**Kick-off memo: mechatronics training line with a robot arm**

Vocational schools need a small production line on which students wire, program and repair real equipment. We will build a line of rolling stations with a five-axis jointed arm and a pneumatic hand. Plan for 100 lines a year.

**The work**
- The workpiece is a nylon cylinder, 40 mm across, 30 mm high, 40 g, in white, black or blue.
- The line feeds parts from a stack, checks their height, presents them to the arm, and sorts good ones into three lanes. The arm puts aside parts that are out of size.
- One complete arm cycle takes at most 8 s.

**The arm**
- Carries 2 kg at its tool flange, hand included.
- Works with the hand pointing down, 350 mm from its waist axis, with the fingertips 850 to 1,000 mm above the floor.
- Repeats within 0.1 mm.
- Tool face to ISO 9409-1-31.5-4-M5.
- Still knows its position after three months switched off.

**The room**
- Dry classroom, work surface 800 mm above the floor.
- Floor space at rest: 2,800 x 950 mm, over everything that sticks out.
- Every station rolls through an 800 mm door, and none weighs over 75 kg.
- The schools' own modules clamp with M6 nuts in 8 mm T-slots, 25 mm apart.

**Supplies**
- 24 V DC, at most 5 A a station, and compressed air at 6 bar.
- The robot controller, with its servo amplifiers, is supplied separately. One power cable and one signal cable join it to the arm.

**Safety**
- A latching emergency stop to IEC 60947-5-5 on every station stops the whole line.
- The arm must not drop when power goes.
- Resetting a stop must not start anything, and no cylinder may jump when air returns.

Processes and suppliers are open.

## Design

## What the arm must hold

The worst load is the arm stretched out level. I take 2 kg between the fingers, 171 mm beyond the wrist axis, and add the hand on top, which is harsher than the brief. Estimated link masses are 5.5 kg (upper arm), 2.3 kg (forearm), 1.1 kg (wrist) and 0.5 kg (hand).

- Shoulder: 9.81 x (5.5 x 0.125 + 2.3 x 0.33 + 1.1 x 0.44 + 0.5 x 0.52 + 2 x 0.581) = 33 N m
- Elbow, in the same way: 12 N m
- Wrist: 4.2 N m

Links of 250 and 160 mm put the wrist centre at 410 mm. With the hand down, fingertips at 850 mm and a radius of 350 mm, the wrist is √(350² + 79²) = 359 mm from the shoulder, so the elbow stays well bent.

## Choices that shape the line

| Question | Chosen | Alternative | Why it loses |
|---|---|---|---|
| How many stations? | five, 490 wide | three | 2,450 / 3 = 817 mm misses the door; 242.8 / 3 = 81 kg misses the mass limit |
| Shoulder motor | in the upper arm's waist, with a 20:50 belt | in line with the reducer | 0.16 x 120 x 0.75 = 14 N m against 33, and a 110 mm motor outside the cheek |
| Harness at the pitch joints | through a hollow stub opposite the drive | through the reducer | its output bore is 12 mm; the bundle is 19.5 x 12 |
| Arm's footing | plate on the slotted top, with a steel channel below | plate on the top alone | the shoulder's moment would bend the planks between the cabinet sides |
| Main links | sand castings | milled from block | the upper arm needs 114 x 126 x 350 mm, 13.6 kg of aluminium |

## Five axes, two motor sizes

Strain-wave reducers with crossed-roller outputs suit the 0.1 mm target because they have almost no backlash. Rated torque is the motor's torque times the ratios at 75 % efficiency; for the shoulder, 0.16 x 2.5 x 120 x 0.75 = 36 N m.

| Axis | Static load, N m | Motor | Belt x reducer | Rated / peak, N m | deg/s |
|---|---|---|---|---|---|
| J1 waist | none | 50 W | 120 | 14 / 43 | 180 |
| J2 shoulder | 33 | 50 W | 2.5 x 120 | 36 / 87 | 90 |
| J3 elbow | 12 | 50 W | 1.6 x 100 | 19 / 54 | 135 |
| J4 wrist | 4.2 | 15 W | 1.5 x 100 | 5.4 / 16 | 180 |
| J5 roll | load on axis | 15 W | 100 | 3.6 / 10 | 210 |

The reducers are rated at 40 N m (J1, J2), 24 (J3) and 5.4 (J4, J5). J1 turns about 1.5 kg m² at full stretch, and its rotor and wave generator add about 0.6 through the ratio, so 43 N m gives 20 rad/s² and full speed in 0.15 s.

Each pitch joint is a fork. The reducer fixes it along its axis. A 35 x 47 ball bearing opposite slides in its seat against a wave spring, so the two sides don't fight. Eight M6 hold the J2 output by friction: 8 x 8 kN x 0.15 x 16 mm = 154 N m against 87.

J1's reducer stands on a cast tube, 78 outside and 66 inside, round its motor. At 87 N m the full tube sees 87,000 / 22,700 = 3.8 MPa, and about 6 MPa where the window for the leads cuts it.

Under the arm, a 3 mm steel channel 70 deep is welded between the cabinet sides and screwed to the planks with six M5. I estimate 0.17 mrad of tilt at 36 N m, or 0.1 mm at the flange; to be tested.

## Thirteen lines into the upper arm

Eight motor leads, the hand's lead and four air tubes enter the upper arm. Round J1 they lie in a rolling loop of 26 mm radius between tube and wall. Its bend travels half as far as J1 turns, so the length stays constant over 300 degrees. At J2, J3 and J4 the bundle runs close to the axis and twists between two ties. Power and signal sockets differ in size and keys.

## The part's way down the line

- **Feed:** a pusher ejects the lowest part against two pins. A 219 mm swivel arm with a suction cup lifts it to a raised belt. Empty, arm and cup would pull with 0.18 N m and run ahead once over the top, so a steel counterweight of 0.27 kg, 64 mm behind the axis, balances them. It sweeps 88 mm round an axis 140 mm above the surface. The part's 40 g then need 0.09 N m; the actuator gives 1.
- **Gauge:** a guided cylinder lowers a tip, and a transducer reads its height.
- **Present:** a 32 degree slide drops the part into a nest on a four-place indexing disc. A 45 degree funnel leads into a 41 mm pocket. A PTFE-faced glide lets the part's edge skid instead of tripping.
- **Grip:** the fingers open to 44 mm. A 14 mm channel in each centres the part on two edges.
- **Sort:** two deflectors and a fixed end guide, all at 35 degrees, turn parts off the belt into three chutes. A fourth chute in front of the arm takes rejects.

## Stopping without surprises

Five latching switches open both channels of a safety relay. It removes servo power, so the brakes on J1 to J4 close, and drops a start relay that stops the motors and vents the air. Blue only resets the safety relay; green then restores air through a soft-start needle.

## Making 100 sets

| Pieces | Material | Process | What it asks of the shape |
|---|---|---|---|
| Base, shoulder, upper arm, forearm | aluminium A356 | sand cast, milled, painted | base walls of 5 to 10 mm with 1.2 degrees of draft; raised pads at the joints, so that the faces around them stay raw |
| Wrist housing | aluminium 6061-T6 | milled | straight room through it |
| Upper arm and forearm covers, wrist cap, harness clamps | PA12 | nylon powder printing | crowned shells and hooks without tooling |
| Turntable, J1 adapter, bearing carriers | aluminium 6061-T6 | turned, milled, drilled | pilots on common axes |
| Stubs, input shafts, clamp rings, tool flange | steel C45 | turned | close bearing seats kept short |
| Cabinets, arm bearer | steel DC01 | laser cut, folded, welded, powder coated | 2 mm sheet, 3 mm for the bearer |
| Legs, stand, swivel pedestal | mild steel S235 | laser cut, folded, zinc plated | 5 mm sheet |
| Counterweight | mild steel S235 | laser cut, tapped, zinc plated | 16 mm plate |
| Planks, rails, posts | aluminium 6063-T6 | extruded, sawn, tapped | T-slots in the section |
| Chutes, disc, cheeks, fingers, deflectors | aluminium 5052-H32 | laser cut, some folded or milled, anodised | flat blanks |

Motors, reducers, belts, bearings, cylinders, valves, PLCs, switches and the gripper are bought.

## Building and servicing it

Weld each cabinet, then slide the slot nuts into the planks before the long rails close the slots. Couple the stations with links and hand knobs. Build the J1 drive, input shafts and stubs on the bench, and join the shoulder to the base there, because two of its screws are driven from below through the base's floor. Then bolt the base down, fit upper arm, forearm and wrist in that order, and tie the harness with the arm straight up. Belts are reached under side covers and tensioned by sliding the motor plates. The backup cells are changed through the connector panel's window.

## Against the brief

| Target | Verdict |
|---|---|
| 2 kg at the flange | met by calculation: with the hand inside the 2 kg, 9.81 x (1.93 + 0.5 x 0.52 + 1.5 x 0.581) = 30 of 36 N m at the shoulder; the link masses must be weighed before release |
| 350 mm, hand down | met: wrist needs 359 of 410 mm |
| Feed, check, present, sort into three lanes, rejects aside | provided; to be tested |
| 8 s cycle | to be tested; planned at 6.4 s |
| 0.1 mm repeatability | to be tested |
| Tool face | met: 40 mm face, 20 mm recess, four M5 and a 5 mm dowel hole on a 31.5 mm circle |
| Three months off | met by calculation: under 1 mA from five cells of about 2.4 Ah is over 12,000 h |
| 800 mm surface; T-slots | met: top at 800 mm; 8.2 mm slots for M6 nuts, 25 mm apart on the planks |
| 2,800 x 950 mm | met: 2,450 x about 845, from stop buttons to rear cables |
| 800 mm door | met: about 555 mm with the raised belt's overhang |
| 75 kg a station | to be weighed; about 62.5 kg with the arm |
| 24 V, 5 A; 6 bar air | met: each inlet is allotted 4.5 A. The robot station, which also feeds the line's motors and vacuum valve, lists 48.5 W, or 2 A, plus its safety relay. Air is regulated to 5 bar |
| Two controller cables | met by calculation once two leads are moved: the hand valve on the arm's base would need a third lead, so its two wires go through a grommet in the base's wall to the signal socket. The encoders' data take 10 poles, their shared 5 V supply 2 (0.4 A of the 1 A a pole carries), their backup 2, the hand socket 4 and the valve 2: 20 of 26. The model still ends the safety relay's stop lead and a PLC lead at this socket; both must run to the controller instead |
| Stops on all stations, safe reset | provided; to be tested |
| Arm must not drop | brakes on the motors of J1 to J4, which hold J2 to J4 through their belts; to be tested. J5 has no brake, and an off-centre tool can turn when power goes, so only tools balanced about J5's axis are safe. The brief sets no such limit: the buyer must be asked to accept it, or J5 needs a braked motor |
| No jump when air returns | provided: the line fills slowly, and the counterweight keeps the swivel arm from reaching its working speed as it goes over the top. Arm and cup pull with 18.1 kg mm, counterweight, tail and screws with 17.9. All cylinders are to be tested |

Also open before release:
- The 17 degree chutes work only while friction stays under tan 17° = 0.31, so they must be kept clean. The parts' friction on them has to be measured, and the slope raised if it comes near that.
- The hand's dowel sits in a standard close hole beside a close pilot, so some hands will go on tight. The adapter's dowel must be flatted, to set only the angle.
- The forearm casting keeps thick corners at its tray root; the first castings must be sectioned, and the corners cored out or chilled if they show pores.

design.py (build123d, millimetres) builds the pieces and their assembly, and ends with product, the parts list, where each made piece names the folder of its shop programs. Its other words: bodies: what moves as one, the first standing still; joins: how the copies of a body hold; joints: a tree, each at 0 in the pose drawn; loops: pins that close a linkage; couples: gears, screws, belts and cables; cables: drawn only; order: each copy with the way it comes from, and how far; show: about six seconds of the product at work; yearly: how many are made in a year; spec: the ratings, loads, sizes and flows of such a product; drives: what moves each axis; tools: tool points with their payload. Part 1 of 7:

FILE: design.py
"""Five-axis jointed arm with a pneumatic hand, on the trolley stations of a training line."""

import math
from functools import cache
from itertools import zip_longest
from typing import NamedTuple

from build123d import *


# ---------------------------------------------------------------- Axes
TABLE_Z, PLATE_T = 800, 10
SHOULDER_Z, UPPER_L, FORE_L, WRIST_L = 300, 250, 160, 72
POSE = {"J1": 0, "J2": 19, "J3": 94, "J4": 64, "J5": 0}  # from straight up
LIMITS = {"J1": (-150, 150), "J2": (-60, 120), "J3": (-110, 120), "J4": (-90, 90), "J5": (-200, 200)}
OVERRUN = 3  # degrees from each limit to its hard stop

# ---------------------------------------------------------------- Shop standards
LEAD, SLIP, GRIP, RIB = 0.5, 0.04, 0.01, 0.02  # lead-in chamfer, play of a spigot, interference of a bearing's seat and of a plastic plug's side
SEAL_GRIP = 0.1  # a lip seal's rubber case is so much over its seat, and its lip so much under its shaft
DRAFT, WALL, ROOT_R = 1.2, 5, 3  # castings: degrees of draft, wall, inside corners
PITCH = {3: 0.5, 4: 0.7, 5: 0.8, 6: 1, 8: 1.25, 10: 1.5}
CLEAR = {3: 3.4, 4: 4.5, 5: 5.5, 6: 6.6, 8: 9, 10: 11}
HEAD = {3: 5.5, 4: 7, 5: 8.5, 6: 10, 8: 13}
HEX_KEY = {3: 2.5, 4: 3, 5: 4, 6: 5, 8: 6}
JOURNAL_GRIP = 0.006  # interference of a k5 journal in a miniature ball bearing
PIN_GRIP = 0.02  # a dowel's hole is reamed so much under size
PIN_PLAY = 0.02  # beside a pilot, the hole that slips over a dowel is reamed so much over size
DOWEL_FLOAT = 1  # the second dowel of a pair has so much room each way along its slot
CLINCH_D, WASHER_T = 5.4, 0.8  # hole for an M4 self-clinching nut, wide M3 washer
FLAT = 0.5  # depth of a set screw's flat on a shaft

NEAR = Plane.XZ  # harness side of a link; a sketch's y runs along the link
FAR = Plane((0, 0, 0), x_dir=(-1, 0, 0), z_dir=(0, 1, 0))  # belt side
UNDER = Plane((0, 0, 0), x_dir=(1, 0, 0), z_dir=(0, 0, -1))
REAR = Plane.YZ
FRONT = Plane((0, 0, 0), x_dir=(0, -1, 0), z_dir=(-1, 0, 0))
CENTRE = [(0, 0)]
UP = (Align.CENTER, Align.CENTER, Align.MIN)
DOWN = (Align.CENTER, Align.CENTER, Align.MAX)


def polar(radius, angle):
    return radius * math.cos(math.radians(angle)), radius * math.sin(math.radians(angle))


def circle_of(pcd, count, start=0):
    return [polar(pcd / 2, start + 360 * k / count) for k in range(count)]


def grid(xs, ys):
    return [(x, y) for y in ys for x in xs]


def both(size):
    return -size, size


def along(points, distance):
    return [(x, y + distance) for x, y in points]


def from_below(points):
    return [(x, -y) for x, y in points]


class Holes(NamedTuple):
    """Holes that enter a face. kind: drill, tap, ream, or seat (bored, with a lead-in)."""
    face: Plane
    points: list
    d: float
    depth: float
    kind: str = "drill"
    blind: bool = False

    @property
    def places(self):
        return [self.face.location * Pos(x, y) for x, y in self.points]

    @property
    def drilled(self):
        return self.depth + (3 * PITCH[self.d] if self.blind and self.kind == "tap" else 0)


class Reducer(NamedTuple):
    """Strain-wave unit with a crossed-roller output bearing, from its input face toward -z."""
    ratio: int
    flange_d: float
    flange_t: float
    body_d: float
    length: float
    pcd: float
    screw: int
    count: int
    out_d: float
    out_pcd: float
    out_screw: int
    out_count: int
    out_t: float
    wave_d: float
    wave_t: float
    bore: float
    dowel: tuple  # in its output: diameter, length, radius and angle
    bore_lip: float = 0  # the wave generator's bore ends in a shoulder so thick

    @property
    def bolts(self):
        return circle_of(self.pcd, self.count, 180 / self.count)

    @property
    def out_bolts(self):
        return circle_of(self.out_pcd, self.out_count)

    def dowel_at(self, side=1):
        return [polar(self.dowel[2], side * self.dowel[3])]

    @property
    def pilot_d(self):
        return self.wave_d + 6

    @property
    def oring_d(self):
        return self.wave_d + 10

    @property
    def hub_t(self):
        return min(self.length - self.out_t - WAVE_IN - self.wave_t - 0.5, 7)


class Motor(NamedTuple):
    """AC servo motor from its flange face; the shaft points to +z."""
    side: float
    stator: float
    brake: float
    encoder: float
    pilot_d: float
    pilot_t: float
    pcd: float
    screw: int
    shaft_d: float
    shaft_l: float
    flat_from: float
    power: tuple  # size of a plug, and its place across the end cap
    signal: tuple

    @property
    def bolts(self):
        return circle_of(self.pcd, 2, 45)

    @property
    def length(self):
        return self.stator + self.brake + self.encoder


class Belt(NamedTuple):
    """Toothed belt stage: pitch, length, width, back thickness, flange thickness, and the two tooth counts."""
    pitch: float
    length: float
    width: float
    back: float
    flange: float
    small: int
    large: int

    def radius(self, teeth):
        return teeth * self.pitch / math.tau - self.pitch / 8

    @property
    def centres(self):
        free = self.length - self.pitch * (self.small + self.large) / 2
        return round((free + math.sqrt(free ** 2 - 2 * ((self.large - self.small) * self.pitch / math.pi) ** 2)) / 4, 1)

    @property
    def pulley_t(self):
        return self.width + 2 * self.flange + 1


class Stop(NamedTuple):
    """Hard stop of a pitch axis: a pin in the fork runs in a groove of the link, between two urethane buffers."""
    joint: str
    radius: float
    pin_d: float
    pin_l: float
    pin_at: float  # degrees round the stub
    side: int  # the way in which the pin runs through the groove
    depth: float

    @property
    def width(self):
        return self.pin_d + 1

    @property
    def pin(self):
        return polar(self.radius, self.pin_at)

    @property
    def arc(self):
        beyond = OVERRUN + 2 * math.degrees(math.asin((self.pin_d + self.width) / 4 / self.radius))
        low, high = LIMITS[self.joint]
        return sorted(self.pin_at + self.side * angle for angle in (low - beyond, high + beyond))

    @property
    def ends(self):
        return [polar(self.radius, angle) for angle in self.arc]


# ---------------------------------------------------------------- Drives, all
SIZE_20 = Reducer(120, 93, 7, 72, 32, 82, 4, 8, 52, 32, 6, 8, 11, 50, 7, 8, (4, 12, 20.5, 22.5))
SIZE_17 = Reducer(100, 79, 7, 63, 29, 71, 4, 6, 46, 27, 5, 6, 11, 42, 7, 8, (3, 12, 18, 30))
SIZE_14 = Reducer(100, 73, 5, 56, 17, 65, 3, 6, 42, 31.5, 3, 4, 6, 35, 4, 5, (3, 8, 15.75, 22.5), 0.5)
OUT_PROUD, OUT_PILOT, OUT_BORE, WAVE_IN, PILOT_T, ORING_CORD = 4, 2, 12, 2, 1.2, 1.5
CLAMP_RING_T, CLAMP_RING_W = 3, 10  # steel ring that spreads the output screws' force over a cast web
MOTOR_50 = Motor(40, 52, 32, 26, 30, 2.5, 46, 4, 8, 25, 11, (13, 16, 10, -8.5), (9, 14, 10, 8.5))
MOTOR_15 = Motor(25, 32, 22, 14, 20, 1.5, 28, 3, 5, 14, 4, (10, 14, 7, -5.5), (6, 12, 7, 6))
MOTOR_15_PLAIN = MOTOR_15._replace(brake=0, flat_from=7)
SOCKET_DEPTH = 3
J2_BELT = Belt(3, 297, 6, 1.3, 1, 20, 50)
J3_BELT = Belt(3, 300, 6, 1.3, 1, 20, 32)
J4_BELT = Belt(2, 214, 4, 0.8, 0.6, 20, 30)
BEARING_688, BEARING_MR115, BEARING_6807, BALL_6807 = (8, 16, 5), (5, 11, 4), (35, 47, 7), 3.5
J1_SEAL, LARGE_SEAL, J4_SEAL, J5_SEAL = (8, 18, 5), (10, 14, 3), (6, 10, 2), (5, 9, 2)  # lip seals: shaft, seat, width
INPUT_SEAL = {SIZE_20: LARGE_SEAL, SIZE_17: LARGE_SEAL, SIZE_14: J4_SEAL}
CARRIER_T = {SIZE_20: 4, SIZE_17: 4, SIZE_14: 3}
INPUT_BEARING = {SIZE_20: BEARING_688, SIZE_17: BEARING_688, SIZE_14: BEARING_MR115}
END_PLAY = 0.1  # an input shaft's collar is so much longer than the land between its bearings' outer rings
MOTOR_PLATE = {MOTOR_50: (72, 42, 3, 30), MOTOR_15: (50, 28, 2, 19.5)}  # width, length, thickness, slots from the middle
BELT_TAKE_UP = 3
STUB_FLANGE, ELBOW_FLANGE = (68, 4), (79, 5)  # diameter and thickness; the elbow's also holds the J3 stop pin
STUB_PILOT_D, STUB_BORE, STUB_REACH, STUB_PCD = 48, 29, 8, 59
STUB_BOLTS, STUB_JACKS = circle_of(STUB_PCD, 4, 45), circle_of(STUB_PCD, 2)
J2_STOP, J3_STOP, J4_STOP = Stop("J2", 44, 10, 28, 270, 1, 8), Stop("J3", 32, 10, 20, 270, -1, 8), Stop("J4", 30, 8, 12, 90, -1, 4)
CAST_BEARING_WALL, WRIST_BEARING_WALL, BEARING_SHOULDER_D = 12, 8.5, 43
FLOAT_PLAY, FLOAT_SEAT, FLOAT_SPRING = 0.01, 7.5, (41, 46.6, 0.4, 4)  # a support bearing slides in its seat against a wave spring: bore, outside, strip, waves
JOINT_GAP = 1  # between milled pads; raw cast faces stand further back

# ---------------------------------------------------------------- Harness, all
STRAND = 4.6  # pitch of the lines in the loose loop round J1, five wide and three deep
ROW = 3.9  # above the turntable the rows nest, and each line touches its neighbours
LAY = {1: {-2: -7.25, -1: -3.25, 1: 1, 2: 5.5},  # place across the bundle, by row: J3 and J2 encoder, J2 and J3 power
       0: {-2: -8.25, -1: -4.75, 0: -0.5, 1: 3.75, 2: 7.75},  # hand lead, J5 encoder and power, two air tubes
       -1: {-1: -7, 0: -2.75, 1: 1.5, 2: 5.5}}  # J4 encoder and power, two air tubes
TRUNK, BRANCH, PAIR = (19.5, 12, 2), (19.5, 8.1, 1.5), (8.5, 4.2, 2)  # width, depth and corner of the bundle as it is squeezed at J2, J3 and J4
LINER_T, LINER_L, TIE_T, TIE_W, TIE_BITE, TIE_HEAD = 1.2, 8, 1.2, 4.8, 0.2, 4  # a cable tie draws the bundle, in a rubber liner, onto each clamp
BEND, WIDE_BEND, HARNESS_Y, PAIR_Y = 19, 23, -71.5, -46
CLAMP_PITCH, CLAMP_L, CLAMP_T = 36, 9, 3
UPPER_CLAMPS_Z, ROOT_TIE_Z, WRIST_TIE_AT = (56, 192), 29, (-21.5, -24)
ROOT_CLAMP_BOLTS = grid(both(5.5), (54,))

# ---------------------------------------------------------------- Base
BASE_R, BASE_H = 76, 163.5
FOOT_FRONT, FOOT_REAR, FOOT_HALF, FOOT_T, FOOT_CORNER = -84, 154, 92, 14, 10
FOOT_BOLTS, FOOT_DOWELS, FOOT_DOWEL = grid((-62, 88), both(82)), [(-40, -83), (60, 83)], (6, 16)
BOX_REAR, BOX_HALF, BOX_H, BOX_ROUND, BOX_EDGE, BOX_REAR_WALL = 150, 73, 148, 42, 9, 10
BOX_FLARE, BOX_FLARE_R, BOX_BLEND = 72, 200, 8  # the box's sides flow out into the column
TICK_ANGLE, TICK_SIZE = 215, (2, 5, 0.7)  # origin mark across the J1 seam: cutter, length on each side, depth
DECK_Z, DECK_T, DECK_R, DECK_BORE = 126, 10, 48, 64
PEDESTAL_R, PEDESTAL_BORE, PEDESTAL_FLARE, FLOOR_T, FLOOR_END = 39, 66, 30, 10, 58
LEAD_WINDOW, GUIDE_WALL_Z, ACCESS_D = (32, 16), 62, 11
ADAPTER_T, ADAPTER_SPIGOT = 8, 3
PANEL_X, PANEL_Z, PANEL_W, PANEL_H, PANEL_T, PANEL_RIM = 146, 63, 112, 82, 5, 10
PANEL_BOLTS = grid(both(51), (PANEL_Z - 36, PANEL_Z + 36))
POWER_AT, SIGNAL_AT, POWER_D, SIGNAL_D = (-20, 73), (20, 73), 28, 23
PANEL_EARTH_AT, BASE_EARTH_X, BASE_EARTH_Z, TURNTABLE_EARTH_AT, TOOTHED_T = (36, 44), 82, 78, (20, 35), 0.5
EARTH_PITCH = 12  # three screws in the base, one for each wire: the incoming earth, the bond to the panel and the bond round J1
SOCKET_BOLTS = [(x + d, y + d) for (x, y), size in ((POWER_AT, POWER_D), (SIGNAL_AT, SIGNAL_D)) for d in both(size / 2)]
AIR_AT, FITTING_H = [(y, 44) for y in (-36, -25, -14, -3)], 19
TRAY_X, TRAY_W, TRAY_L, TRAY_T, TRAY_RECESS = 98, 72, 150, 1.5, 5
TRAY_BOLTS = grid((TRAY_X - 26, TRAY_X + 26), both(TRAY_L / 2 - 4))
BOARD_W, BOARD_L, BOARD_T, BOARD_LIFT, STANDOFF_D = 66, 116, 1.6, 6, 4.2
BOARD_PLUG_AT, CELLS_Y, CELL_PEG = (14, 51), [17.6 * k for k in range(-2, 3)], (23.24, -6, 2.64)  # five AA holders and their pegs
BOARD_BOLTS = grid(both(BOARD_W / 2 - 4.5), both(BOARD_L / 2 - 4.5))
VALVE_X, VALVE_Z, VALVE_SIZE, VALVE_BOLT_PITCH = 122, 58, (18, 46, 15), 22  # hand valve
VALVE_LEAD_AT, VALVE_GROMMET = (-20, -29), (8, 4.5, 11)  # where its two wires enter the base, from the valve's middle; outside, bore and collar of their grommet
J1_STOP_R, J1_STOP_PIN, J1_BUFFER, LUG_BACK, LUG_FROM, LUG_TOP = 59, (10, 40), (20, 16), 50, 104, 146  # diameter and length of pin and urethane sleeve
DOG_FROM, DOG_TO, DOG_T, DOG_SUNK, DOG_WAY, DOG_BOLTS = 38, 60, 15, 2, (50, 24), grid((43.5,), both(9))
DOG_HALF = round(polar(J1_STOP_R, 180 - LIMITS["J1"][1] - OVERRUN)[1] - J1_BUFFER[0] / 2, 1)
RISER_X, SADDLE_ANGLE, SADDLE_SIZE, SADDLE_SCREW_Y = 57.5, 70, (14, 26, 6.5), 6  # the harness's way round J1 and its fixed end
J1_DRIVE_Z = DECK_Z + ADAPTER_T
TURNTABLE_Z = J1_DRIVE_Z + SIZE_20.length - OUT_PILOT
TURNTABLE_D, TURNTABLE_T, TURNTABLE_PLAY, WINDOW_L, WINDOW_W = 142, 8, 0.08, 18, 27
# The shoulder's screws are driven from below only where the J1 loop leaves the way free; over the loop they are driven from above, in wells beside the neck
TURNTABLE_BOLT_R, FROM_BELOW, FROM_ABOVE = 62, (225, 315), (60, 120)
TURNTABLE_BOLTS, SKIRT_BOLTS = ([polar(TURNTABLE_BOLT_R, angle) for angle in angles] for angles in (FROM_BELOW, FROM_ABOVE))
TURNTABLE_WELL, SKIRT_WELL_D, SKIRT_WELL_Z, TURNTABLE_DOWEL_AT, TURNTABLE_DOWEL = 4.5, 11, 204, (-TURNTABLE_BOLT_R, 0), (5, 14)

# ---------------------------------------------------------------- Shoulder
SKIRT_Z, SKIRT_BORE_R = 165, 68
DOME_R, DOME_TILT, DOME_Z = 280, 23, 226
BARREL_R, NECK_HALF, NECK_EDGE, NECK_BLEND = 57, 42, 3, 6
NECK_RAW, NECK_PAD_R = 41, 52
THROAT_R, THROAT_FROM, THROAT_TO = 50, 52, 40
HATCH_Z, HATCH_W, HATCH_H, HATCH_X, HATCH_T, HATCH_RIM = 274, 66, 46, 55, 3, 9
HATCH_BOLTS = grid(both(HATCH_W / 2 - 4.5), (HATCH_Z,))
LEDGE_X, LEDGE_Z, LEDGE_T, LEDGE_W, LEDGE_GAP, RISER_TIE_Z = 47, 267, 7, 10, 28, 277  # two cast ledges behind the hatch carry the harness clamp
BLOCK_Y, BLOCK_SIZE, BLOCK_X = 22, (22, 18, 6), 55
BLOCK_BOLTS = [(-BLOCK_Y + y, SHOULDER_Z) for y in both(5)]
BLANKED = ((NEAR, BASE_R, 190), (FAR, BASE_R, 190), (FRONT, BARREL_R, SHOULDER_Z))  # spare tapped holes: side, radius and height
SPOT_D, SPOT_DEPTH = 8, 2.5

# ---------------------------------------------------------------- Upper arm
UPPER_DISC_R, UPPER_HALF, ELBOW_R, UPPER_BLEND = 57, 45, 43, 25
UPPER_SEAM, UPPER_FLOOR, UPPER_RELIEF = 63, 51, 56.5
BRIDGE_FROM, BRIDGE_TO, BRIDGE_GABLE, BRIDGE_HALF, BRIDGE_ROUND = 65, 181, 8, 42, (8, 20)  # the gable lets the waist leave the sand
WAIST_PAD, WAIST_PAD_AT = (8, 20, 2), (53, 156)  # cast pad on the front edge of the harness side's cheek
UPPER_TRAY = (76, 62, 164)  # width, from, to
UPPER_WINDOW = (46, 72, 162)
UPPER_FORK_RAW, UPPER_PADS_R = 44.5, (55, 41)
UPPER_CROWN, UPPER_CROWN_R, UPPER_EDGE, UPPER_SKIN = ((-60, 19.5), (110, 22), (296, 18.5)), 400, 8, 2.5
UPPER_COVER_BOLTS = grid(both(35), (38, 205))
J2_MOTOR_Z, J3_MOTOR_Z = J2_BELT.centres, UPPER_L - J3_BELT.centres
COVER_SEAT, COVER_BOSS_D, COVER_WELL_D = 4, 9.5, 6.2

# ---------------------------------------------------------------- Forearm
FORE_ROOT_R, FORE_NOSE_R, FORE_HALF, FORE_FLOOR, FORE_MOTOR_FLOOR = 41, 40, 42, 31, 36
FORK_R, FORK_LIP, FORK_RAW, FORK_PAD_R = 54, 46, 25, 38
FORE_RIB, FORE_RIB_Z = (6, 60, 1.5), 108  # cast rib across the back, behind the fork
FORE_ROOM = (44, 101)
FORE_WINDOW, FORE_TRAY, FORE_POCKET = (38, 48, 100), (70, 62, 111), (56, 60, 96)  # width, from, to
FORE_COVER_FROM, FORE_CROWN, FORE_CROWN_R, FORE_EDGE, FORE_SKIN = 45, ((40, 12), (130, 13), (204, 12.5)), 500, 5, 2
FORE_COVER_BOLTS = grid(both(33), (54, 118))
J4_MOTOR_Z = FORE_L - J4_BELT.centres
FITTINGS_AT = [(28, z) for z in (70, 79, 88, 97)]
HAND_SOCKET_AT, SLOT_W, SOCKET_SLOT_L = (-28, 93), 10, 34
SERVICE_T, SERVICE_BOLTS, TUBE_WAY, COVER_SHIFT = 3, grid(both(20), (105,)), 8, 4  # plate under the fittings, and the cover's move as it goes on

# ---------------------------------------------------------------- Wrist and hand
WRIST_HALF, WRIST_R, WRIST_FOOT_HALF, WRIST_FOOT_Z, WRIST_TOP_Z = 22, 44, 39, 43, -26
WRIST_WAIST, WRIST_LEDGE, WRIST_FLARE_R = (35.5, 32), 5, 8.5  # the housing draws in, and flares out again to a ledge over the ring
WRIST_ROOM = (58, 2 * (WRIST_HALF - WRIST_BEARING_WALL), 8.5)  # length, width, corner
CAP_SHOULDER, CAP_TOP, CAP_SKIN, CAP_NICK = (34, -38), (16, -49), 2, (1, 18, 3)  # the nick over the seam: width, length, height
CAP_BOLTS = grid((32,), both(8))
WRIST_CLAMP_BOLTS = grid((-31,), both(13))
RING_D, RING_L, RING_FLOOR, RING_KEY_HOLE = 78, 27, 4, 4
RING_SPIGOT, RING_DOWEL_AT, RING_DOWEL = (40, 36, 2), (32.5, 0), (3, 8)  # outside, bore and length of the spigot
J5_DRIVE_Z = WRIST_FOOT_Z + RING_FLOOR
FLANGE_D, FLANGE_RECESS_D, FLANGE_RECESS, FLANGE_PCD, FLANGE_DOWEL = 40, 20, 6, 31.5, 5  # ISO 9409-1-31.5-4-M5
FLANGE_T = WRIST_L - J5_DRIVE_Z - SIZE_14.length
FLANGE_BOLTS = circle_of(FLANGE_PCD, 4, 45)
HAND_D, HAND_RIM, HAND_L, HAND_TIP_D, HAND_SEAT = 75, 13, 26, 48, 9
BRACKET_D, BRACKET_T, BRACKET_BOLTS, GRIPPER_BOLTS = 46, 5, grid(both(17), (0,)), grid((0,), both(11))
BRACKET_SPIGOT, BRACKET_DOWEL_AT, BRACKET_DOWEL = (10, 2), (8, 0), (3, 12)  # on both faces
GRIPPER_SIZE, GUIDE_SIZE = (22, 34, 32), (14, 48, 6)
JAW_SIZE, JAW_OPEN, JAW_STROKE, JAW_BOLTS = (10, 7, 15), 22, 4, (4, 11)
FINGER_W, FINGER_L, FINGER_T, FINGER_FORK, FINGER_TIP = 22, 40, 5, 19, 4
FINGER_CHANNEL = (14, 17, 1.5)  # width, start and depth
GRIPPER_PORTS, PINION_R = (12, 21), 2
HOSE_D, HOSE_TIE = 4, (2.5, 1, 3.5)  # width, thickness and head of the ties round the hand's hoses

# ---------------------------------------------------------------- Stations
STATION_W, TOP_FRONT, TOP_D, TOP_T, RAIL_W = 490, -490, 770, 30, 35
STATION_Y = [k * STATION_W for k in range(-1, 4)]  # sorting, robot, indexing, testing, feeding
WIRED = (0, 2, 3, 4)  # stations with ducts, terminal block and valves
SLOT_PITCH, PLANK_SLOTS, PLANK_SKIN, PLANK_RIB, PLANKS = 25, 7, 12.5, 10, 4
T_SLOT = ((4.1, 0), (4.1, 2.5), (7, 2.5), (7, 6.5), (4.5, 9))  # half width and depth of the 8 mm slot
PLANK_W, PLANK_L, TOP_X = SLOT_PITCH * PLANK_SLOTS, STATION_W - 2 * RAIL_W, TOP_FRONT + TOP_D / 2
PLANK_X = [TOP_FRONT + RAIL_W + (k + 0.5) * PLANK_W for k in range(PLANKS)]
RIB_X, TOP_BOLT_Y, RAIL_BOLT_U = 2.5 * SLOT_PITCH, 190, 10
RAIL_BOLTS_X = (*both(300), *both(365))  # the outer screws hang the short rail's tab on the long rail
CABINET_D, CABINET_HALF, CABINET_Z, SHEET_T, BEND_R = 670, 240, 95, 2, 2
CABINET_X, CABINET_H = TOP_FRONT + CABINET_D / 2, TABLE_Z - TOP_T - CABINET_Z
TOP_FLANGE, FOOT_FLANGE, POST_FLANGE, BACK_H = 65, 65, 35, 560
CASTOR_X, CASTOR_Y, CASTOR_D = 285, 200, 65
HANDLE_X, HANDLE_Z, HANDLE_SIZE = -305, 705, (110, 36)
DESK_Z, DESK_H, DESK_LIP, DESK_BOLT_Y = 725, 90, 20, 222
BUTTON_D, BUTTON_HOLE, BUTTON_Z, BUTTON_PITCH, BUTTONS = 22, 22.3, 715, 48, 8  # IEC 60947-5-1 D22 panel holes
BUTTON_Y = [(BUTTONS / 2 - 0.5 - k) * BUTTON_PITCH for k in range(BUTTONS)]
BUTTON_COLOURS = ("GRGWBRR", "GBWWWWR", *3 * ("GRWBRWR",))
PLC, RELAY, START_RELAY = ((90, 150, 75), (-330, 40)), ((90, 25, 100), (-330, -110)), ((90, 25, 100), (-330, -70))  # size and place on the shelf
INLET_AT = (40, -180)  # on the back panel
PLATE_SIZE, PLATE_X = (276, 230), 34  # adapter plate under the arm
PLATE_SLOTS, PLATE_BOLT_Y = (14, 22), PLATE_SIZE[1] / 2 - 11  # its screws stand beside the ribs that the bearer holds
BEARER_RIBS = (PLANK_X[2] - RIB_X, PLANK_X[2] + RIB_X, PLANK_X[3] - RIB_X)
BEARER_T, BEARER_H, BEARER_OVER = 3, 70, 15  # steel channel under the arm: sheet, depth, and its reach past the outer ribs

# ---------------------------------------------------------------- Modules on the tops
POST_W, POST_L, COLUMN_L, POST_FOOT_D, POST_FOOT_T, POST_FOOT_PITCH = 30, 152, 420, 100, 8, 72
CHUTE_L, CHUTE_W, CHUTE_H, CHUTE_LIP, CHUTE_SLOPE, CHUTE_PIVOTS = 300, 56, 36, 24, 17, (25, 120, 265)
BELT_X, BELT_Z, BELT_Y, BELT_W, BELT_T, ROLLER_D = -78, 883, (-240, -695), 40, 1.5, 40
BED_W, BED_H, BED_WALL, BED_SHORT = 45, 35, 5, 25
CHEEK_SIZE, CHEEK_NOSE, CHEEK_SLOTS = (90, ROLLER_D, 5), 24, (40, 56)  # its top is level with the bed, under the belt's face
GEARBOX_FACE, GEARBOX_BOLT, GEARBOX_L = (48, 46), (19.5, 15), 35
LEG_W, LEG_H, LEG_FOOT, LEG_T, LEG_BOLT, LEG_PITCH, LEG_Y = 30, 102, 32, 5, 17, 16, (-375, -590)
LEG_SLOT, LEG_SLOT_Z = (40, 7), 55
GATE_X, GATE_Y, GATE_Z, GATE_L, GATE_T, GATE_SWING, GATE_SIZE, GATE_BOLT = -113, (-424, -528), 914, 66, 5, 35, (40, 40, 46), 14
GUIDE_Y, GUIDE_L, GUIDE_H, GUIDE_REACH, SENSOR_Y = -670, 64, 48, 45.5, (-348, -385)
END_PLATE, END_PLATE_OFF, END_PLATE_Z = (88, 60, 3), 14, 114
TIE_BASE, TIES_AT = (19, 19, 4), [(-82, -706), (76, -706), (178, -706), (220, -664), *grid((-155,), (-650, -560, -450, -330))]
REAR_TIES = [(TOP_FRONT + TOP_D - RAIL_W / 2, STATION_Y[k] + 195) for k in WIRED]  # they hold each PLC cable where it leaves the top
DUCT_W, DUCT_H, DUCT_LID, DUCT_L, CROSS_DUCT_L = 30, 35, 5, 440, 170
DISC_Y, DISC_Z, DISC_D, DISC_T, NEST_R, NEST_D, NEST_H, PART_D = 440, 932, 320, 8, 125, 62, 14, 40
NEST_FLOOR, NEST_WALL, NEST_FUNNEL, NEST_BOLT = 2, 4, 45, 26.5  # a funnel of so many degrees leads into the pocket's upright wall
NEST_PAD_T = 1.5  # the part lands on its edge, and skids on this PTFE-faced glide instead of tripping
BACKSTOP, BACKSTOP_R, BACKSTOP_SPREAD = (6, 28), 24.5, 35  # two pins that stop the part from the slide over the pocket
HUB_D, HUB_T = 165, 2
PROBE_Z, PROBE_STROKE, PROBE_BOLT = 1140, 30, 62  # tools over the indexing table
LINK_SIZE, LINK_PITCH, LINK_SLOTS = (25, 120, 3), 94, (2, 25, 6, 6)
PART_H = 30

# ---------------------------------------------------------------- Modules of the testing and the feeding station
RAISED_X, RAISED_Y, RAISED_BY, STAND_W, STAND_FOOT_PITCH = -107, 922.5, 130, 90, 60
SLIDE_L, SLIDE_W, SLIDE_H, SLIDE_SLOPE, SLIDE_TONGUE = 121, 48, 24, 32, 10
SLIDE_EDGE = (677, 1029.5)  # y and z of its upper edge, close under the belt's nose
SLIDE_BEAK = (15, 10)  # length and tip of the floor's tapered end, which carries the part to the nest's rim and stays outside the circle of the indexing parts
SLIDE_Y, SLIDE_BOLTS_Z, SLIDE_EAR, TALL_POST_L = 620, (1038, 1058), (18, 24, 42, 64, 66), 260  # the screws stand above the part's path
GAUGE_Y, GAUGE_Z, GAUGE_PIN, PROBE_PIN, GAUGE_TIP = 1100, 1151, 30, 100, (10, 18, 16)
YOKE_SIZE, YOKE_Y, YOKE_FROM, YOKE_BOLTS = (36, 5.9, 23), 56, 11, grid((0,), (16, 29))  # a guided cylinder's yoke, with two M4
PROBE_BODY, PROBE_D, PROBE_SUNK = (36, 105), 6, 14  # the tool on it, and the pin that is pressed into that
EYE_SIZE, EYE_LENS_Z, NEST_EYE_Z, GAUGE_EYE_Z, PICK_EYE_Y = (12, 20, 28), 22, 958.5, 1050, 72  # presence sensors
TRANSDUCER_SIZE, TRANSDUCER_BOLT = (12, 64, 8), 26
MAGAZINE_Y, MAGAZINE_SIZE, MAGAZINE_FROM, MAGAZINE_FLOOR, MAGAZINE_BOLT = 1450, (160, 80, 45), -60, 14, 32
LID_SIZE, TUBE_D, TUBE_WALL, TUBE_L = (60, 80, 8), 46, 2.5, 170
PUSHER_SIZE, EJECT_STROKE, EJECTOR_L, EJECTOR_BOLT = (60, 40, 30), 70, 110, 30
PICK_X, PICK_OPEN, PICK_KERB, PICK_PIN, PICK_PIN_Y = EJECT_STROKE - 1, 40, 4, (6, 16), 12  # where the ejected part stops against two pins, between low kerbs
SWIVEL_Z, SWIVEL_L, SWIVEL_TURN, SWIVEL_SWING = 140, 219, -23, 135  # from the ejected part to the raised belt
ROTARY_SIZE, ROTARY_PILOT, ROTARY_BOLTS = (52, 52, 70), (20, 3), grid(both(18), both(18))  # the rotary actuator's case, its pilot, and four M5 in its face
ROTARY_JOURNAL, ROTARY_NOSE, KEY_SIZE, KEY_SUNK = (12, 7), (10, 16), (3, 12), 1.8  # its shaft: diameters, and lengths beyond the face; parallel key DIN 6885 A 3 x 3 x 12
PEDESTAL_W, PEDESTAL_FOOT, PEDESTAL_BOLTS = 80, 60, grid((0,), both(18))  # folded bracket that carries it
ARM_HUB_D, ARM_HUB_PCD, ARM_HUB_DOWEL, KEY_TURN = 32, 21, (3, 10), 45
SWIVEL_WEIGHT, WEIGHT_R, WEIGHT_BOLTS, SWIVEL_TAIL = (54, 40, 16), 64, grid((0,), both(10)), (74, 12)  # steel block on the arm's tail, so far behind the axis; it balances arm, cup and tie rod
CUP_L, CUP_OFF = 56, 27  # the cup's axis is so far off the arm that the part passes it
HOLDER_W, HOLDER_DROP, LEVER_T, CUP_PIVOT_L = 13, 20, 6, 35  # the holder hangs on a shoulder screw, and the cup is screwed into its foot
LEVER_L, LEVER_ANGLE, TIE_ROD_W, TIE_ROD_T, TIE_ROD_OFF, PIVOT_D, ANCHOR_L = 35, -32, 10, 3, 1.5, 6, 30  # parallel link that keeps the cup upright


# ================================================================ Features that several pieces share
def cut(*groups):
    """Makes each group of holes in the piece that is being built."""
    for holes in groups:
        with Locations(*holes.places):
            Cylinder(holes.d / 2, holes.depth, align=DOWN, mode=Mode.SUBTRACT)
            if holes.drilled > holes.depth:
                Cylinder((holes.d - PITCH[holes.d]) / 2, holes.drilled, align=DOWN, mode=Mode.SUBTRACT)
            if holes.kind == "seat":
                Cone(holes.d / 2, holes.d / 2 + LEAD, LEAD, align=DOWN, mode=Mode.SUBTRACT)


def on(plane, height, sketch):
    return plane.offset(height) * sketch


def eased(corners):
    """A lathe profile of (radius, z) in which each corner given as (radius, z, size) is chamfered."""
    points = []
    for k, (r, z, *size) in enumerate(corners):
        if not size:
            points.append((r, z))
            continue
        for r1, z1, *_ in (corners[k - 1], corners[(k + 1) % len(corners)]):
            share = size[0] / math.hypot(r1 - r, z1 - z)
            points.append((r + (r1 - r) * share, z + (z1 - z) * share))
    return points


def spin(profile, mode=Mode.ADD):
    """Revolves a profile of (radius, z) about z."""
    with BuildSketch() as section:
        with BuildLine():
            Polyline(*profile, close=True)
        make_face()
    revolve(Plane.XZ * section.sketch, Axis.Z, mode=mode)


def wrap(r0, r1, distance):
    """Outline round two circles, the second one that far along y."""
    lean = math.degrees(math.asin((r0 - r1) / distance))
    (x0, y0), (x1, y1) = polar(r0, lean), polar(r1, lean)
    with BuildSketch() as outline:
        with BuildLine():
            ThreePointArc((-x0, y0), (0, -r0), (x0, y0))
            Line((x0, y0), (x1, distance + y1))
            ThreePointArc((x1, distance + y1), (0, distance + r1), (-x1, distance + y1))
            Line((-x1, distance + y1), (-x0, y0))
        make_face()
    return outline.sketch


def window(width, start, end, radius=6):
    """Rounded rectangle on a link's middle line."""
    with BuildSketch() as outline:
        with Locations((0, (start + end) / 2)):
            RectangleRounded(width, end - start, radius)
    return outline.sketch


def stop_groove(stop, centre_z=0):
    with BuildSketch() as groove:
        SlotArc(Edge.make_circle(stop.radius, Plane((0, centre_z, 0)), *stop.arc), stop.width)
    return groove.sketch


def dowel_hole(face, points, d, depth, tight=False, blind=False):
    return Holes(face, points, d - PIN_GRIP * tight, depth, "ream", blind)


def dowel_slot(pair, d):
    """Slot for the second of two dowels. It points at the first, so it sets the angle and leaves their distance free."""
    (x0, y0), (x1, y1) = pair
    with BuildSketch() as slot:
        with Locations((x1, y1)):
            SlotCenterToCenter(2 * DOWEL_FLOAT, d + SLIP, rotation=math.degrees(math.atan2(y1 - y0, x1 - x0)))
    return slot.sketch


# ================================================================ Standard parts
@cache
def make_cap_screw(d, length):  # ISO 4762
    with BuildPart() as screw:
        Cylinder(d / 2, length, align=DOWN)
        Cylinder(HEAD[d] / 2, d, align=UP)
        with BuildSketch(Plane.XY.offset(d)):
            RegularPolygon(HEX_KEY[d] / 2, 6, major_radius=False)
        extrude(amount=-d / 2, mode=Mode.SUBTRACT)
    return screw.part


@cache
def make_button_screw(d, length):  # ISO 7380
    with BuildPart() as screw:
        spin([(0, -length), (d / 2, -length), (d / 2, 0), (0.95 * d - 0.4 * (d > 5), 0), (0.87 * d - 0.4 * (d > 5), 0.22 * d), (0.4 * d, 0.55 * d), (0, 0.55 * d)])
        with BuildSketch(Plane.XY.offset(0.55 * d)):
            RegularPolygon(0.3 * d, 6, major_radius=False)
        extrude(amount=-0.35 * d, mode=Mode.SUBTRACT)
    return screw.part


@cache
def make_set_screw(d, length):  # ISO 4026
    with BuildPart() as screw:
        Cylinder(d / 2, length, align=DOWN)
        with BuildSketch():
            RegularPolygon(d / 4, 6, major_radius=False)
        extrude(amount=-d / 2, mode=Mode.SUBTRACT)
    return screw.part


@cache
def make_dowel(d, length):  # ISO 2338, or hardened to ISO 8734
    with BuildPart() as pin:
        spin(eased([(0, 0), (d / 2, 0, LEAD), (d / 2, length, LEAD), (0, length)]))
    return pin.part


def race_r(bearing):
    return bearing[0] / 2 + 0.16 * (bearing[1] - bearing[0])


def ball_row(bearing, ball, mode):
    """The balls as one ring, which runs in the inner race's groove"""
    with Locations((0, 0, bearing[2] / 2)):
        Torus((bearing[0] + bearing[1]) / 4, ball / 2, mode=mode)


@cache
def make_inner_ring(bearing, ball=0):
    with BuildPart() as ring:
        Cylinder(race_r(bearing), bearing[2], align=UP)
        Cylinder(bearing[0] / 2, bearing[2], align=UP, mode=Mode.SUBTRACT)
        if ball:
            ball_row(bearing, ball + SLIP, Mode.SUBTRACT)
    return ring.part


@cache
def make_outer_ring(bearing, ball=0):
    outside, width, shield = bearing[1] / 2, bearing[2], race_r(bearing) + 0.04
    rim = outside - 0.16 * (bearing[1] - bearing[0])
    with BuildPart() as ring:
        spin([(shield, 0.3), (rim, 0.3), (rim, 0), (outside, 0), (outside, width), (rim, width), (rim, width - 0.3), (shield, width - 0.3)])
        if ball:
            ball_row(bearing, ball, Mode.ADD)
    return ring.part


@cache
def make_oring(bore):
    with BuildPart() as ring:
        Torus((bore + ORING_CORD) / 2, ORING_CORD / 2)
    return ring.part


@cache
def make_lip_seal(seal):
    lip, case, width = (seal[0] - SEAL_GRIP) / 2, (seal[1] + SEAL_GRIP) / 2, seal[2]
    web = case - 0.3 * (case - lip)
    with BuildPart() as ring:
        spin([(case, 0), (case, width), (web, width), (web, 0.85 * width), (lip + 0.3, 0.85 * width), (lip, 0.4 * width), (lip + 0.3, 0.15 * width), (web, 0.15 * width), (web, 0)])
    return ring.part


@cache
def make_wave_spring():
    bore, outside, strip, waves = FLOAT_SPRING
    rise, steps = FLOAT_SEAT - BEARING_6807[2] + JOINT_GAP + 0.2 - strip, 6 * waves
    with BuildPart() as spring:
        for half in (0, steps // 2):
            for k in range(half, half + steps // 2 + 1):
                angle = 360 * k / steps
                with BuildSketch(Plane(Rot(0, 0, angle) * NEAR.location)):
                    with Locations((bore / 2, rise * math.sin(math.radians(waves * angle / 2)) ** 2)):
                        Rectangle((outside - bore) / 2, strip, align=Align.MIN)
            loft(ruled=True)
    return spring.part


@cache
def make_buffer(d, length, bore=0):
    with BuildPart() as buffer:
        spin(eased([(bore / 2, 0), (d / 2, 0), (d / 2, length, LEAD), (bore / 2, length)]))
    return buffer.part


@cache
def make_toothed_washer():  # DIN 6798 A, M4, pressed flat
    with BuildPart() as washer:
        with BuildSketch():
            Circle(4)
            Circle(2.15, mode=Mode.SUBTRACT)
            with PolarLocations(4, 11):
                Rectangle(1.6, 0.5, mode=Mode.SUBTRACT)
        extrude(amount=TOOTHED_T)
    return washer.part


@cache
def make_standoff(length):
    with BuildPart() as standoff:
        Cylinder(STANDOFF_D / 2, length, align=UP)
        Cylinder(1.5, length, align=UP, mode=Mode.SUBTRACT)
    return standoff.part


# ================================================================ Bought drive units
def roller_path(unit):
    """Radius, height and half diagonal of the crossed rollers."""
    half = min(unit.out_t / 3, 2.5)
    return unit.out_d / 2 + 0.05, -unit.length + OUT_PROUD + half + 0.5, half


def housing_holes(unit):
    return Holes(Plane.XY, unit.bolts, CLEAR[unit.screw], unit.flange_t)


def output_holes(unit):
    return Holes(UNDER.offset(unit.length), unit.out_bolts, unit.out_screw, unit.out_t - 1, "tap")


def output_dowel_hole(unit):
    return dowel_hole(UNDER.offset(unit.length), unit.dowel_at(-1), unit.dowel[0], unit.dowel[1] / 2, True, True)


@cache
def make_circular_spline(unit):
    r, z, half = roller_path(unit)
    end, teeth, seal = OUT_PROUD - unit.length, unit.wave_d / 2 + 0.65, (unit.oring_d + ORING_CORD) / 2
    with BuildPart() as housing:
        spin(eased([(teeth, -1.5), (unit.pilot_d / 2, -1.5), (unit.pilot_d / 2, 0), (seal - 1, 0), (seal - 1, -1.15), (seal + 1, -1.15), (seal + 1, 0),
                    (unit.flange_d / 2, 0, 0.3), (unit.flange_d / 2, -unit.flange_t), (unit.body_d / 2 - 0.01, -unit.flange_t), (unit.body_d / 2 - 0.01, end, LEAD),
                    (r, end), (r, z - half), (r + half, z), (r, z + half), (r, -WAVE_IN - unit.wave_t), (teeth, -WAVE_IN - unit.wave_t)]))
        cut(housing_holes(unit))
    return housing.part


@cache
def make_crossed_rollers(unit):
    r, z, half = roller_path(unit)
    with BuildPart() as rollers:
        spin([(r, z - half), (r + half, z), (r, z + half), (r - half, z)])
    return rollers.part


@cache
def make_flexspline(unit):
    r, z, half = roller_path(unit)
    outside, cup, floor = unit.out_d / 2 - 0.01, unit.wave_d / 2 + 0.05, unit.out_t - unit.length
    with BuildPart() as output:
        spin(eased([(OUT_BORE / 2, -unit.length), (outside, -unit.length, LEAD), (outside, z - half), (r - half - 0.06, z), (outside, z + half),
                    (outside, z + half + 0.5), (cup + 0.55, z + half + 0.5), (cup + 0.55, -WAVE_IN), (cup, -WAVE_IN), (cup, floor), (OUT_BORE / 2, floor)]))
        cut(output_holes(unit), output_dowel_hole(unit))
    return output.part


def set_screw_hole(outside_r, bore, z):
    return Holes(REAR.offset(outside_r), [(0, z)], 3, outside_r - bore / 2 + 0.6, "tap")


def wave_screw_hole(unit):
    return set_screw_hole(unit.bore / 2 + 4, unit.bore, -WAVE_IN - unit.wave_t - unit.hub_t / 2)


@cache
def make_wave_generator(unit):
    """On an input shaft the nose of its hub stops on the bearing's inner ring."""
    under, nose = -WAVE_IN - unit.wave_t, unit.bore / 2 + 0.8
    with BuildPart() as generator:
        spin(eased([(unit.bore / 2, -PILOT_T), (nose, -PILOT_T), (nose, -WAVE_IN), (unit.wave_d / 2, -WAVE_IN), (unit.wave_d / 2, under, LEAD), (unit.bore / 2 + 4, under),
                    (unit.bore / 2 + 4, under - unit.hub_t), (unit.bore / 2, under - unit.hub_t)]))
        if unit.bore_lip:
            with Locations((0, 0, under - unit.hub_t)):
                Cylinder(unit.bore / 2 + 1, unit.bore_lip, align=UP)
                Cylinder(unit.bore / 2 - 1, unit.bore_lip, align=UP, mode=Mode.SUBTRACT)
        cut(wave_screw_hole(unit))
    return generator.part


def motor_square(motor):
    with BuildSketch() as square:
        Rectangle(motor.side, motor.side)
        chamfer(square.vertices(), motor.side / 20)
    return square.sketch


def motor_holes(motor):
    return Holes(Plane.XY, motor.bolts, motor.screw, 2 * motor.screw, "tap")


@cache
def make_stator(motor):
    with BuildPart() as stator:
        extrude(motor_square(motor), -motor.stator)
        Cylinder(motor.pilot_d / 2 - 0.01, motor.pilot_t, align=UP)
        with Locations((0, 0, -6)):
            Cylinder(0.27 * motor.side, motor.stator - 12, align=DOWN, mode=Mode.SUBTRACT)
        Cylinder(motor.shaft_d / 2 + 0.04, 3 * motor.stator, mode=Mode.SUBTRACT)
        cut(motor_holes(motor))
    return stator.part


@cache
def make_rotor(motor):
    shaft, magnets, tail = motor.shaft_d / 2, 0.27 * motor.side - 0.4, 6 - motor.length + SOCKET_DEPTH
    with BuildPart() as rotor:
        spin(eased([(0, motor.shaft_l), (shaft, motor.shaft_l, 0.3), (shaft, -6.05), (magnets, -6.05), (magnets, 6.05 - motor.stator), (shaft, 6.05 - motor.stator), (shaft, tail), (0, tail)]))
        with Locations((shaft - FLAT, 0, motor.flat_from)):
            Box(2, motor.shaft_d, motor.shaft_l, align=(Align.MIN, Align.CENTER, Align.MIN), mode=Mode.SUBTRACT)
    return rotor.part


@cache
def make_brake(motor):
    with BuildPart() as brake:
        extrude(on(Plane.XY, -motor.stator, motor_square(motor)), -motor.brake)
        Cylinder(motor.shaft_d / 2 + 0.04, 3 * motor.length, mode=Mode.SUBTRACT)
    return brake.part


def plug_nose(plug, rib=0):
    """Keyed outline that a plug and its socket share."""
    x, y = plug[0] / 2 - 1 + rib, plug[1] / 2 - 2 + rib
    with BuildSketch() as nose:
        Polygon((-x, -y), (x, -y), (x, y - 2), (x - 2, y), (-x, y), align=None)
    return nose.sketch


@cache
def make_encoder(motor):
    """End cap with one socket for the windings and the brake, and a smaller one for the encoder."""
    with BuildPart() as encoder:
        Cylinder(motor.side / 2 - 0.5, motor.encoder, align=UP)
        fillet(encoder.edges().group_by(Axis.Z)[0], motor.side / 25)
        for plug in (motor.power, motor.signal):
            extrude(Pos(plug[3], 0) * plug_nose(plug), SOCKET_DEPTH, mode=Mode.SUBTRACT)
        with Locations((0, 0, SOCKET_DEPTH + 5)):
            Cylinder(motor.shaft_d / 2 + 0.04, motor.encoder, align=UP, mode=Mode.SUBTRACT)
    return encoder.part


@cache
def make_motor_plug(plug):
    with BuildPart() as body:
        Box(*plug[:3], align=DOWN)
        extrude(plug_nose(plug, RIB), SOCKET_DEPTH)
    return body.part


def pulley_screw_hole(belt, teeth, bore):
    if teeth == belt.small:
        return set_screw_hole(bore / 2 + 3.5, bore, -2.5)
    return set_screw_hole(belt.radius(teeth), bore, belt.pulley_t / 2)

@cache
def make_pulley(belt, teeth, bore):
    """Only the motor's pulley has flanges and a hub; the belt slides onto the driven one from the side."""
    tip, hub = belt.radius(teeth), 5 if teeth == belt.small else 0
    with BuildPart() as pulley:
        with BuildSketch(Plane.XY.offset(0.3)):
            Circle(tip)
            with PolarLocations(tip - belt.pitch / 10, teeth):
                Circle(belt.pitch * 0.3, mode=Mode.SUBTRACT)
        extrude(amount=belt.pulley_t - 0.3)
        if hub:
            with Locations((0, 0, 0.3), (0, 0, belt.pulley_t - belt.flange)):
                Cylinder(tip + belt.back, belt.flange, align=UP)
        with Locations((0, 0, -hub)):
            Cylinder(bore / 2 + (3.5 if hub else bore / 8), hub + 0.3, align=UP)
        Cylinder(bore / 2, 4 * belt.pulley_t, mode=Mode.SUBTRACT)
        cut(pulley_screw_hole(belt, teeth, bore))
    return pulley.part


@cache
def make_belt(belt):  # without its teeth
    large, small, edge = belt.radius(belt.large), belt.radius(belt.small), belt.flange + 0.65
    with BuildPart() as band:
        extrude(on(Plane.XY, edge, wrap(large + belt.back, small + belt.back, belt.centres)), belt.width)
        extrude(on(Plane.XY, edge, wrap(large, small, belt.centres)), belt.width, mode=Mode.SUBTRACT)
    return band.part


@cache
def make_bulkhead_fitting():
    """Push-in fitting for 4 mm tube: M5 stem with a barb behind it."""
    with BuildPart() as fitting:
        spin(eased([(1, -12), (1.7, -12), (1.7, -8), (2.5, -8), (2.5, 0), (4, 0), (4, FITTING_H, LEAD), (2, FITTING_H), (2, FITTING_H - 10), (1, FITTING_H - 10)]))
    return fitting.part


@cache
def make_elbow_fitting():
    """Plug-in elbow for 4 mm tube; the tube leaves along +x."""
    with BuildPart() as elbow:
        Cylinder(2, 8, align=DOWN)
        Cylinder(4, 10, align=UP)
        with Locations(REAR.location * Pos(0, 5.5)):
            Cylinder(3.8, 13, align=UP)
    return elbow.part


@cache
def make_hose_tie():
    width, thick, head = HOSE_TIE
    with BuildPart() as tie:
        with BuildSketch():
            SlotCenterToCenter(HOSE_D, HOSE_D + 2 * (thick - TIE_BITE))
            SlotCenterToCenter(HOSE_D, HOSE_D - 2 * TIE_BITE, mode=Mode.SUBTRACT)
        extrude(amount=width / 2, both=True)
        with Locations((0, (HOSE_D + head) / 2)):
            Box(head, head, head)
    return tie.part


@cache
def make_hand_socket():
    with BuildPart() as socket:
        spin([(0, -10), (1.7, -10), (1.7, -8), (2.5, -8), (2.5, 0), (4, 0), (4, 17), (2.5, 17), (2.5, 12), (0, 12)])
    return socket.part


@cache
def make_panel_socket(d, keys):
    """Circular connector with a square flange. Power and signal differ in their shell and their keys, so that neither plug enters the other's socket."""
    r = d / 2
    with BuildPart() as socket:
        spin([(0, -16), (r - 1, -16), (r - 1, -4), (r - 0.1, -4), (r - 0.1, 16), (r - 2, 16), (r - 2, 5), (0, 5)])
        Box(d + 7, d + 7, 3, align=UP)
        cut(Holes(Plane.XY.offset(3), [(-r, -r), (r, r)], CLEAR[3], 3))
        with Locations((0, 0, 5)), PolarLocations(r - 2.5, keys, 90):
            Box(2, 3, 10, align=UP)
    return socket.part


@cache
def make_junction(d):
    with BuildPart() as junction:
        with Locations((0, 0, -12)):
            Box(d + 4, d + 4, 16, align=DOWN)
        cut(Holes(Plane.XY.offset(-12), CENTRE, d - 2, 4))
    return junction.part


@cache
def make_harness_saddle():
    with BuildPart() as saddle:
        Box(*SADDLE_SIZE, align=UP)
        with Locations((0, -SADDLE_SCREW_Y, 2)):
            Box(SADDLE_SIZE[0], 5.2, 1.2, align=UP, mode=Mode.SUBTRACT)
        top = Plane.XY.offset(SADDLE_SIZE[2])
        cut(Holes(top, [(0, SADDLE_SCREW_Y)], CLEAR[5], SADDLE_SIZE[2]), Holes(top, [(0, SADDLE_SCREW_Y)], 10.5, SADDLE_SIZE[2] - 3))
    return saddle.part


@cache
def make_harness_tie():
    with BuildPart() as tie:
        with BuildSketch(NEAR.offset(SADDLE_SCREW_Y)):
            with Locations((0, (SADDLE_SIZE[2] + 5 * STRAND + 3.2) / 2)):
                RectangleRounded(SADDLE_SIZE[0] + 4.4, SADDLE_SIZE[2] + 5 * STRAND - 0.8, 2.2)
                RectangleRounded(SADDLE_SIZE[0] + 2, SADDLE_SIZE[2] + 5 * STRAND - 3.2, 1, mode=Mode.SUBTRACT)
        extrude(amount=2.4, both=True)
    return tie.part


@cache
def make_harness_grommet():
    with BuildPart() as grommet:
        with BuildSketch():
            RectangleRounded(WINDOW_L + 2 * SEAL_GRIP, WINDOW_W + 2 * SEAL_GRIP, 5 + SEAL_GRIP)
            RectangleRounded(3 * STRAND, 5 * STRAND, STRAND / 2, mode=Mode.SUBTRACT)
        extrude(amount=TURNTABLE_T - DOG_SUNK)
    return grommet.part


@cache
def make_valve_grommet():
    """From the base's outer face; it lines the hole through the wall."""
    outside, bore, collar = (VALVE_GROMMET[0] + SEAL_GRIP) / 2, VALVE_GROMMET[1] / 2, VALVE_GROMMET[2] / 2
    with BuildPart() as grommet:
        spin([(bore, -WALL - 2), (outside, -WALL - 2), (outside, 0), (collar, 0), (collar, 1.5), (bore, 1.5)])
    return grommet.part


@cache
def make_earth_lug():
    with BuildPart() as lug:
        Cylinder(4, 1, align=UP)
        Box(10, 4, 1, align=(Align.MAX, Align.CENTER, Align.MIN))
        with Locations((-10, 0)):
            Box(6, 4, 4, align=UP)
        Cylinder(2.15, 1, align=UP, mode=Mode.SUBTRACT)
    return lug.part


VALVE_HOLES = Holes(Plane.XY.offset(VALVE_SIZE[2]), grid((0,), both(VALVE_BOLT_PITCH / 2)), CLEAR[3], VALVE_SIZE[2])


@cache
def make_hand_valve():
    with BuildPart() as valve:
        Box(*VALVE_SIZE, align=UP)
        with Locations((0, -VALVE_SIZE[1] / 2 - 6, 8)):
            Cylinder(7, 26, rotation=(0, 90, 0))
        with Locations((VALVE_SIZE[0] / 2, 16, 8), (VALVE_SIZE[0] / 2, 5, 8), (VALVE_SIZE[0] / 2, -6, 8)):
            Cylinder(4, 10, rotation=(0, 90, 0), align=UP)
        cut(VALVE_HOLES)
    return valve.part


GRIPPER_HOLES = Holes(UNDER, GRIPPER_BOLTS, 4, 8, "tap")
GRIPPER_PORT_HOLES = Holes(NEAR.offset(GRIPPER_SIZE[1] / 2), grid((0,), GRIPPER_PORTS), 4, 8)
JAW_HOLES = Holes(NEAR.offset(JAW_OPEN), grid((0,), JAW_BOLTS), 3, JAW_SIZE[1], "tap")
GUIDE_END = GRIPPER_SIZE[2] + GUIDE_SIZE[2]


def bracket_seat(face):
    """Recess and dowel hole that locate the gripper bracket on either side."""
    return Holes(face, CENTRE, BRACKET_SPIGOT[0], BRACKET_SPIGOT[1] + 1, "seat"), dowel_hole(face, [BRACKET_DOWEL_AT], BRACKET_DOWEL[0], 5, blind=True)


@cache
def make_gripper_body():
    with BuildPart() as body:
        Box(*GRIPPER_SIZE, align=UP)
        chamfer(body.edges().filter_by(Axis.Z), 2)
        with Locations((0, 0, GRIPPER_SIZE[2])):
            Box(*GUIDE_SIZE, align=UP)
        with Locations((0, 0, GUIDE_END - 4.55)):
            Box(10.1, 2 * JAW_OPEN + 0.1, 3.1, align=UP, mode=Mode.SUBTRACT)
            Box(6.1, 2 * JAW_OPEN + 0.1, 5, align=UP, mode=Mode.SUBTRACT)
        with Locations((0, 0, GUIDE_END - 12.05)):
            Cylinder(3.05, 2.1, align=UP, mode=Mode.SUBTRACT)
            Cylinder(PINION_R, 9, align=UP, mode=Mode.SUBTRACT)
        with Locations(*grid(both(GRIPPER_SIZE[0] / 2), both(7))):  # grooves for jaw sensors
            Box(3, 4, GRIPPER_SIZE[2], align=UP, mode=Mode.SUBTRACT)
        cut(GRIPPER_HOLES, GRIPPER_PORT_HOLES, *bracket_seat(UNDER))
    return body.part


@cache
def make_jaw():
    """One jaw with its slide and rack, from the guide's face."""
    with BuildPart() as jaw:
        with Locations((0, -JAW_OPEN + JAW_SIZE[1] / 2, 0.05)):
            Box(*JAW_SIZE, align=UP)
        with Locations((0, -JAW_OPEN + 6, -4.5)):
            Box(10, 12, 3, align=UP)
            Box(6, 12, 4.55, align=UP)
        with Locations((PINION_R + 1.5, -JAW_OPEN + 12, -4.5)):
            Box(3, 23, 3, align=UP)
        cut(JAW_HOLES)
    return jaw.part


@cache
def make_gripper_pinion():
    with BuildPart() as pinion:
        spin([(0, -12), (3, -12), (3, -10), (PINION_R - 0.05, -10), (PINION_R - 0.05, -1.5), (0, -1.5)])
    return pinion.part


# ================================================================ Base
BASE_FOOT_HOLES = Holes(UNDER, FOOT_BOLTS, CLEAR[8], FOOT_T)
BASE_TRAY_HOLES = Holes(UNDER.offset(-TRAY_RECESS), TRAY_BOLTS, 3, 6, "tap", True)
BASE_DECK_SEAT = Holes(Plane.XY.offset(DECK_Z), CENTRE, DECK_BORE, DECK_T, "seat")
BASE_DECK_HOLES = Holes(Plane.XY.offset(DECK_Z), SIZE_20.bolts, SIZE_20.screw, DECK_T + 1.5, "tap", True)
BASE_STOP_HOLE = dowel_hole(Plane.XY.offset(LUG_TOP), [(-J1_STOP_R, 0)], J1_STOP_PIN[0], J1_STOP_PIN[1] - J1_BUFFER[1], True, True)
BASE_DOWEL_HOLE = dowel_hole(UNDER, from_below(FOOT_DOWELS[:1]), FOOT_DOWEL[0], FOOT_DOWEL[1] / 2 + 1, blind=True)
BASE_ACCESS_HOLES = Holes(UNDER, from_below(TURNTABLE_BOLTS), ACCESS_D, FLOOR_T)  # a driver reaches two of the shoulder's screws through them
SADDLE_SCREW = (Rot(0, 0, SADDLE_ANGLE) * Pos(RISER_X, SADDLE_SCREW_Y)).position
BASE_SADDLE_HOLE = Holes(UNDER, [(SADDLE_SCREW.X, -SADDLE_SCREW.Y)], 5, FLOOR_T, "tap")
BASE_EARTH_HOLES = Holes(REAR.offset(BASE_EARTH_X), grid((-EARTH_PITCH, 0, EARTH_PITCH), (BASE_EARTH_Z,)), 4, BASE_EARTH_X - BASE_R + WALL, "tap")
TICK_AT = polar(BASE_R + TICK_SIZE[0] / 2 - TICK_SIZE[2], TICK_ANGLE)
BASE_TICK = Holes(Plane.XY.offset(BASE_H), [TICK_AT], *TICK_SIZE[:2])
BASE_PANEL_HOLES = Holes(REAR.offset(PANEL_X), PANEL_BOLTS, 4, BOX_REAR_WALL, "tap")
BOX_SIDE = Plane(Pos(0, -BOX_HALF, FOOT_T) * Rot(90 - DRAFT, 0, 0) * Pos(VALVE_X, VALVE_Z - FOOT_T))
BASE_VALVE_HOLES = Holes(BOX_SIDE, VALVE_HOLES.points, 3, WALL + 2, "tap")
BASE_LEAD_HOLE = Holes(BOX_SIDE, [VALVE_LEAD_AT], VALVE_GROMMET[0], WALL + 3)


def base_column(wall, bottom, top):
    slope = math.tan(math.radians(DRAFT))
    with BuildPart() as column:
        with Locations((0, 0, bottom)):
            Cone(BASE_R - wall + (BASE_H - bottom) * slope, BASE_R - wall + (BASE_H - top) * slope, top - bottom, align=UP)
    return column.part
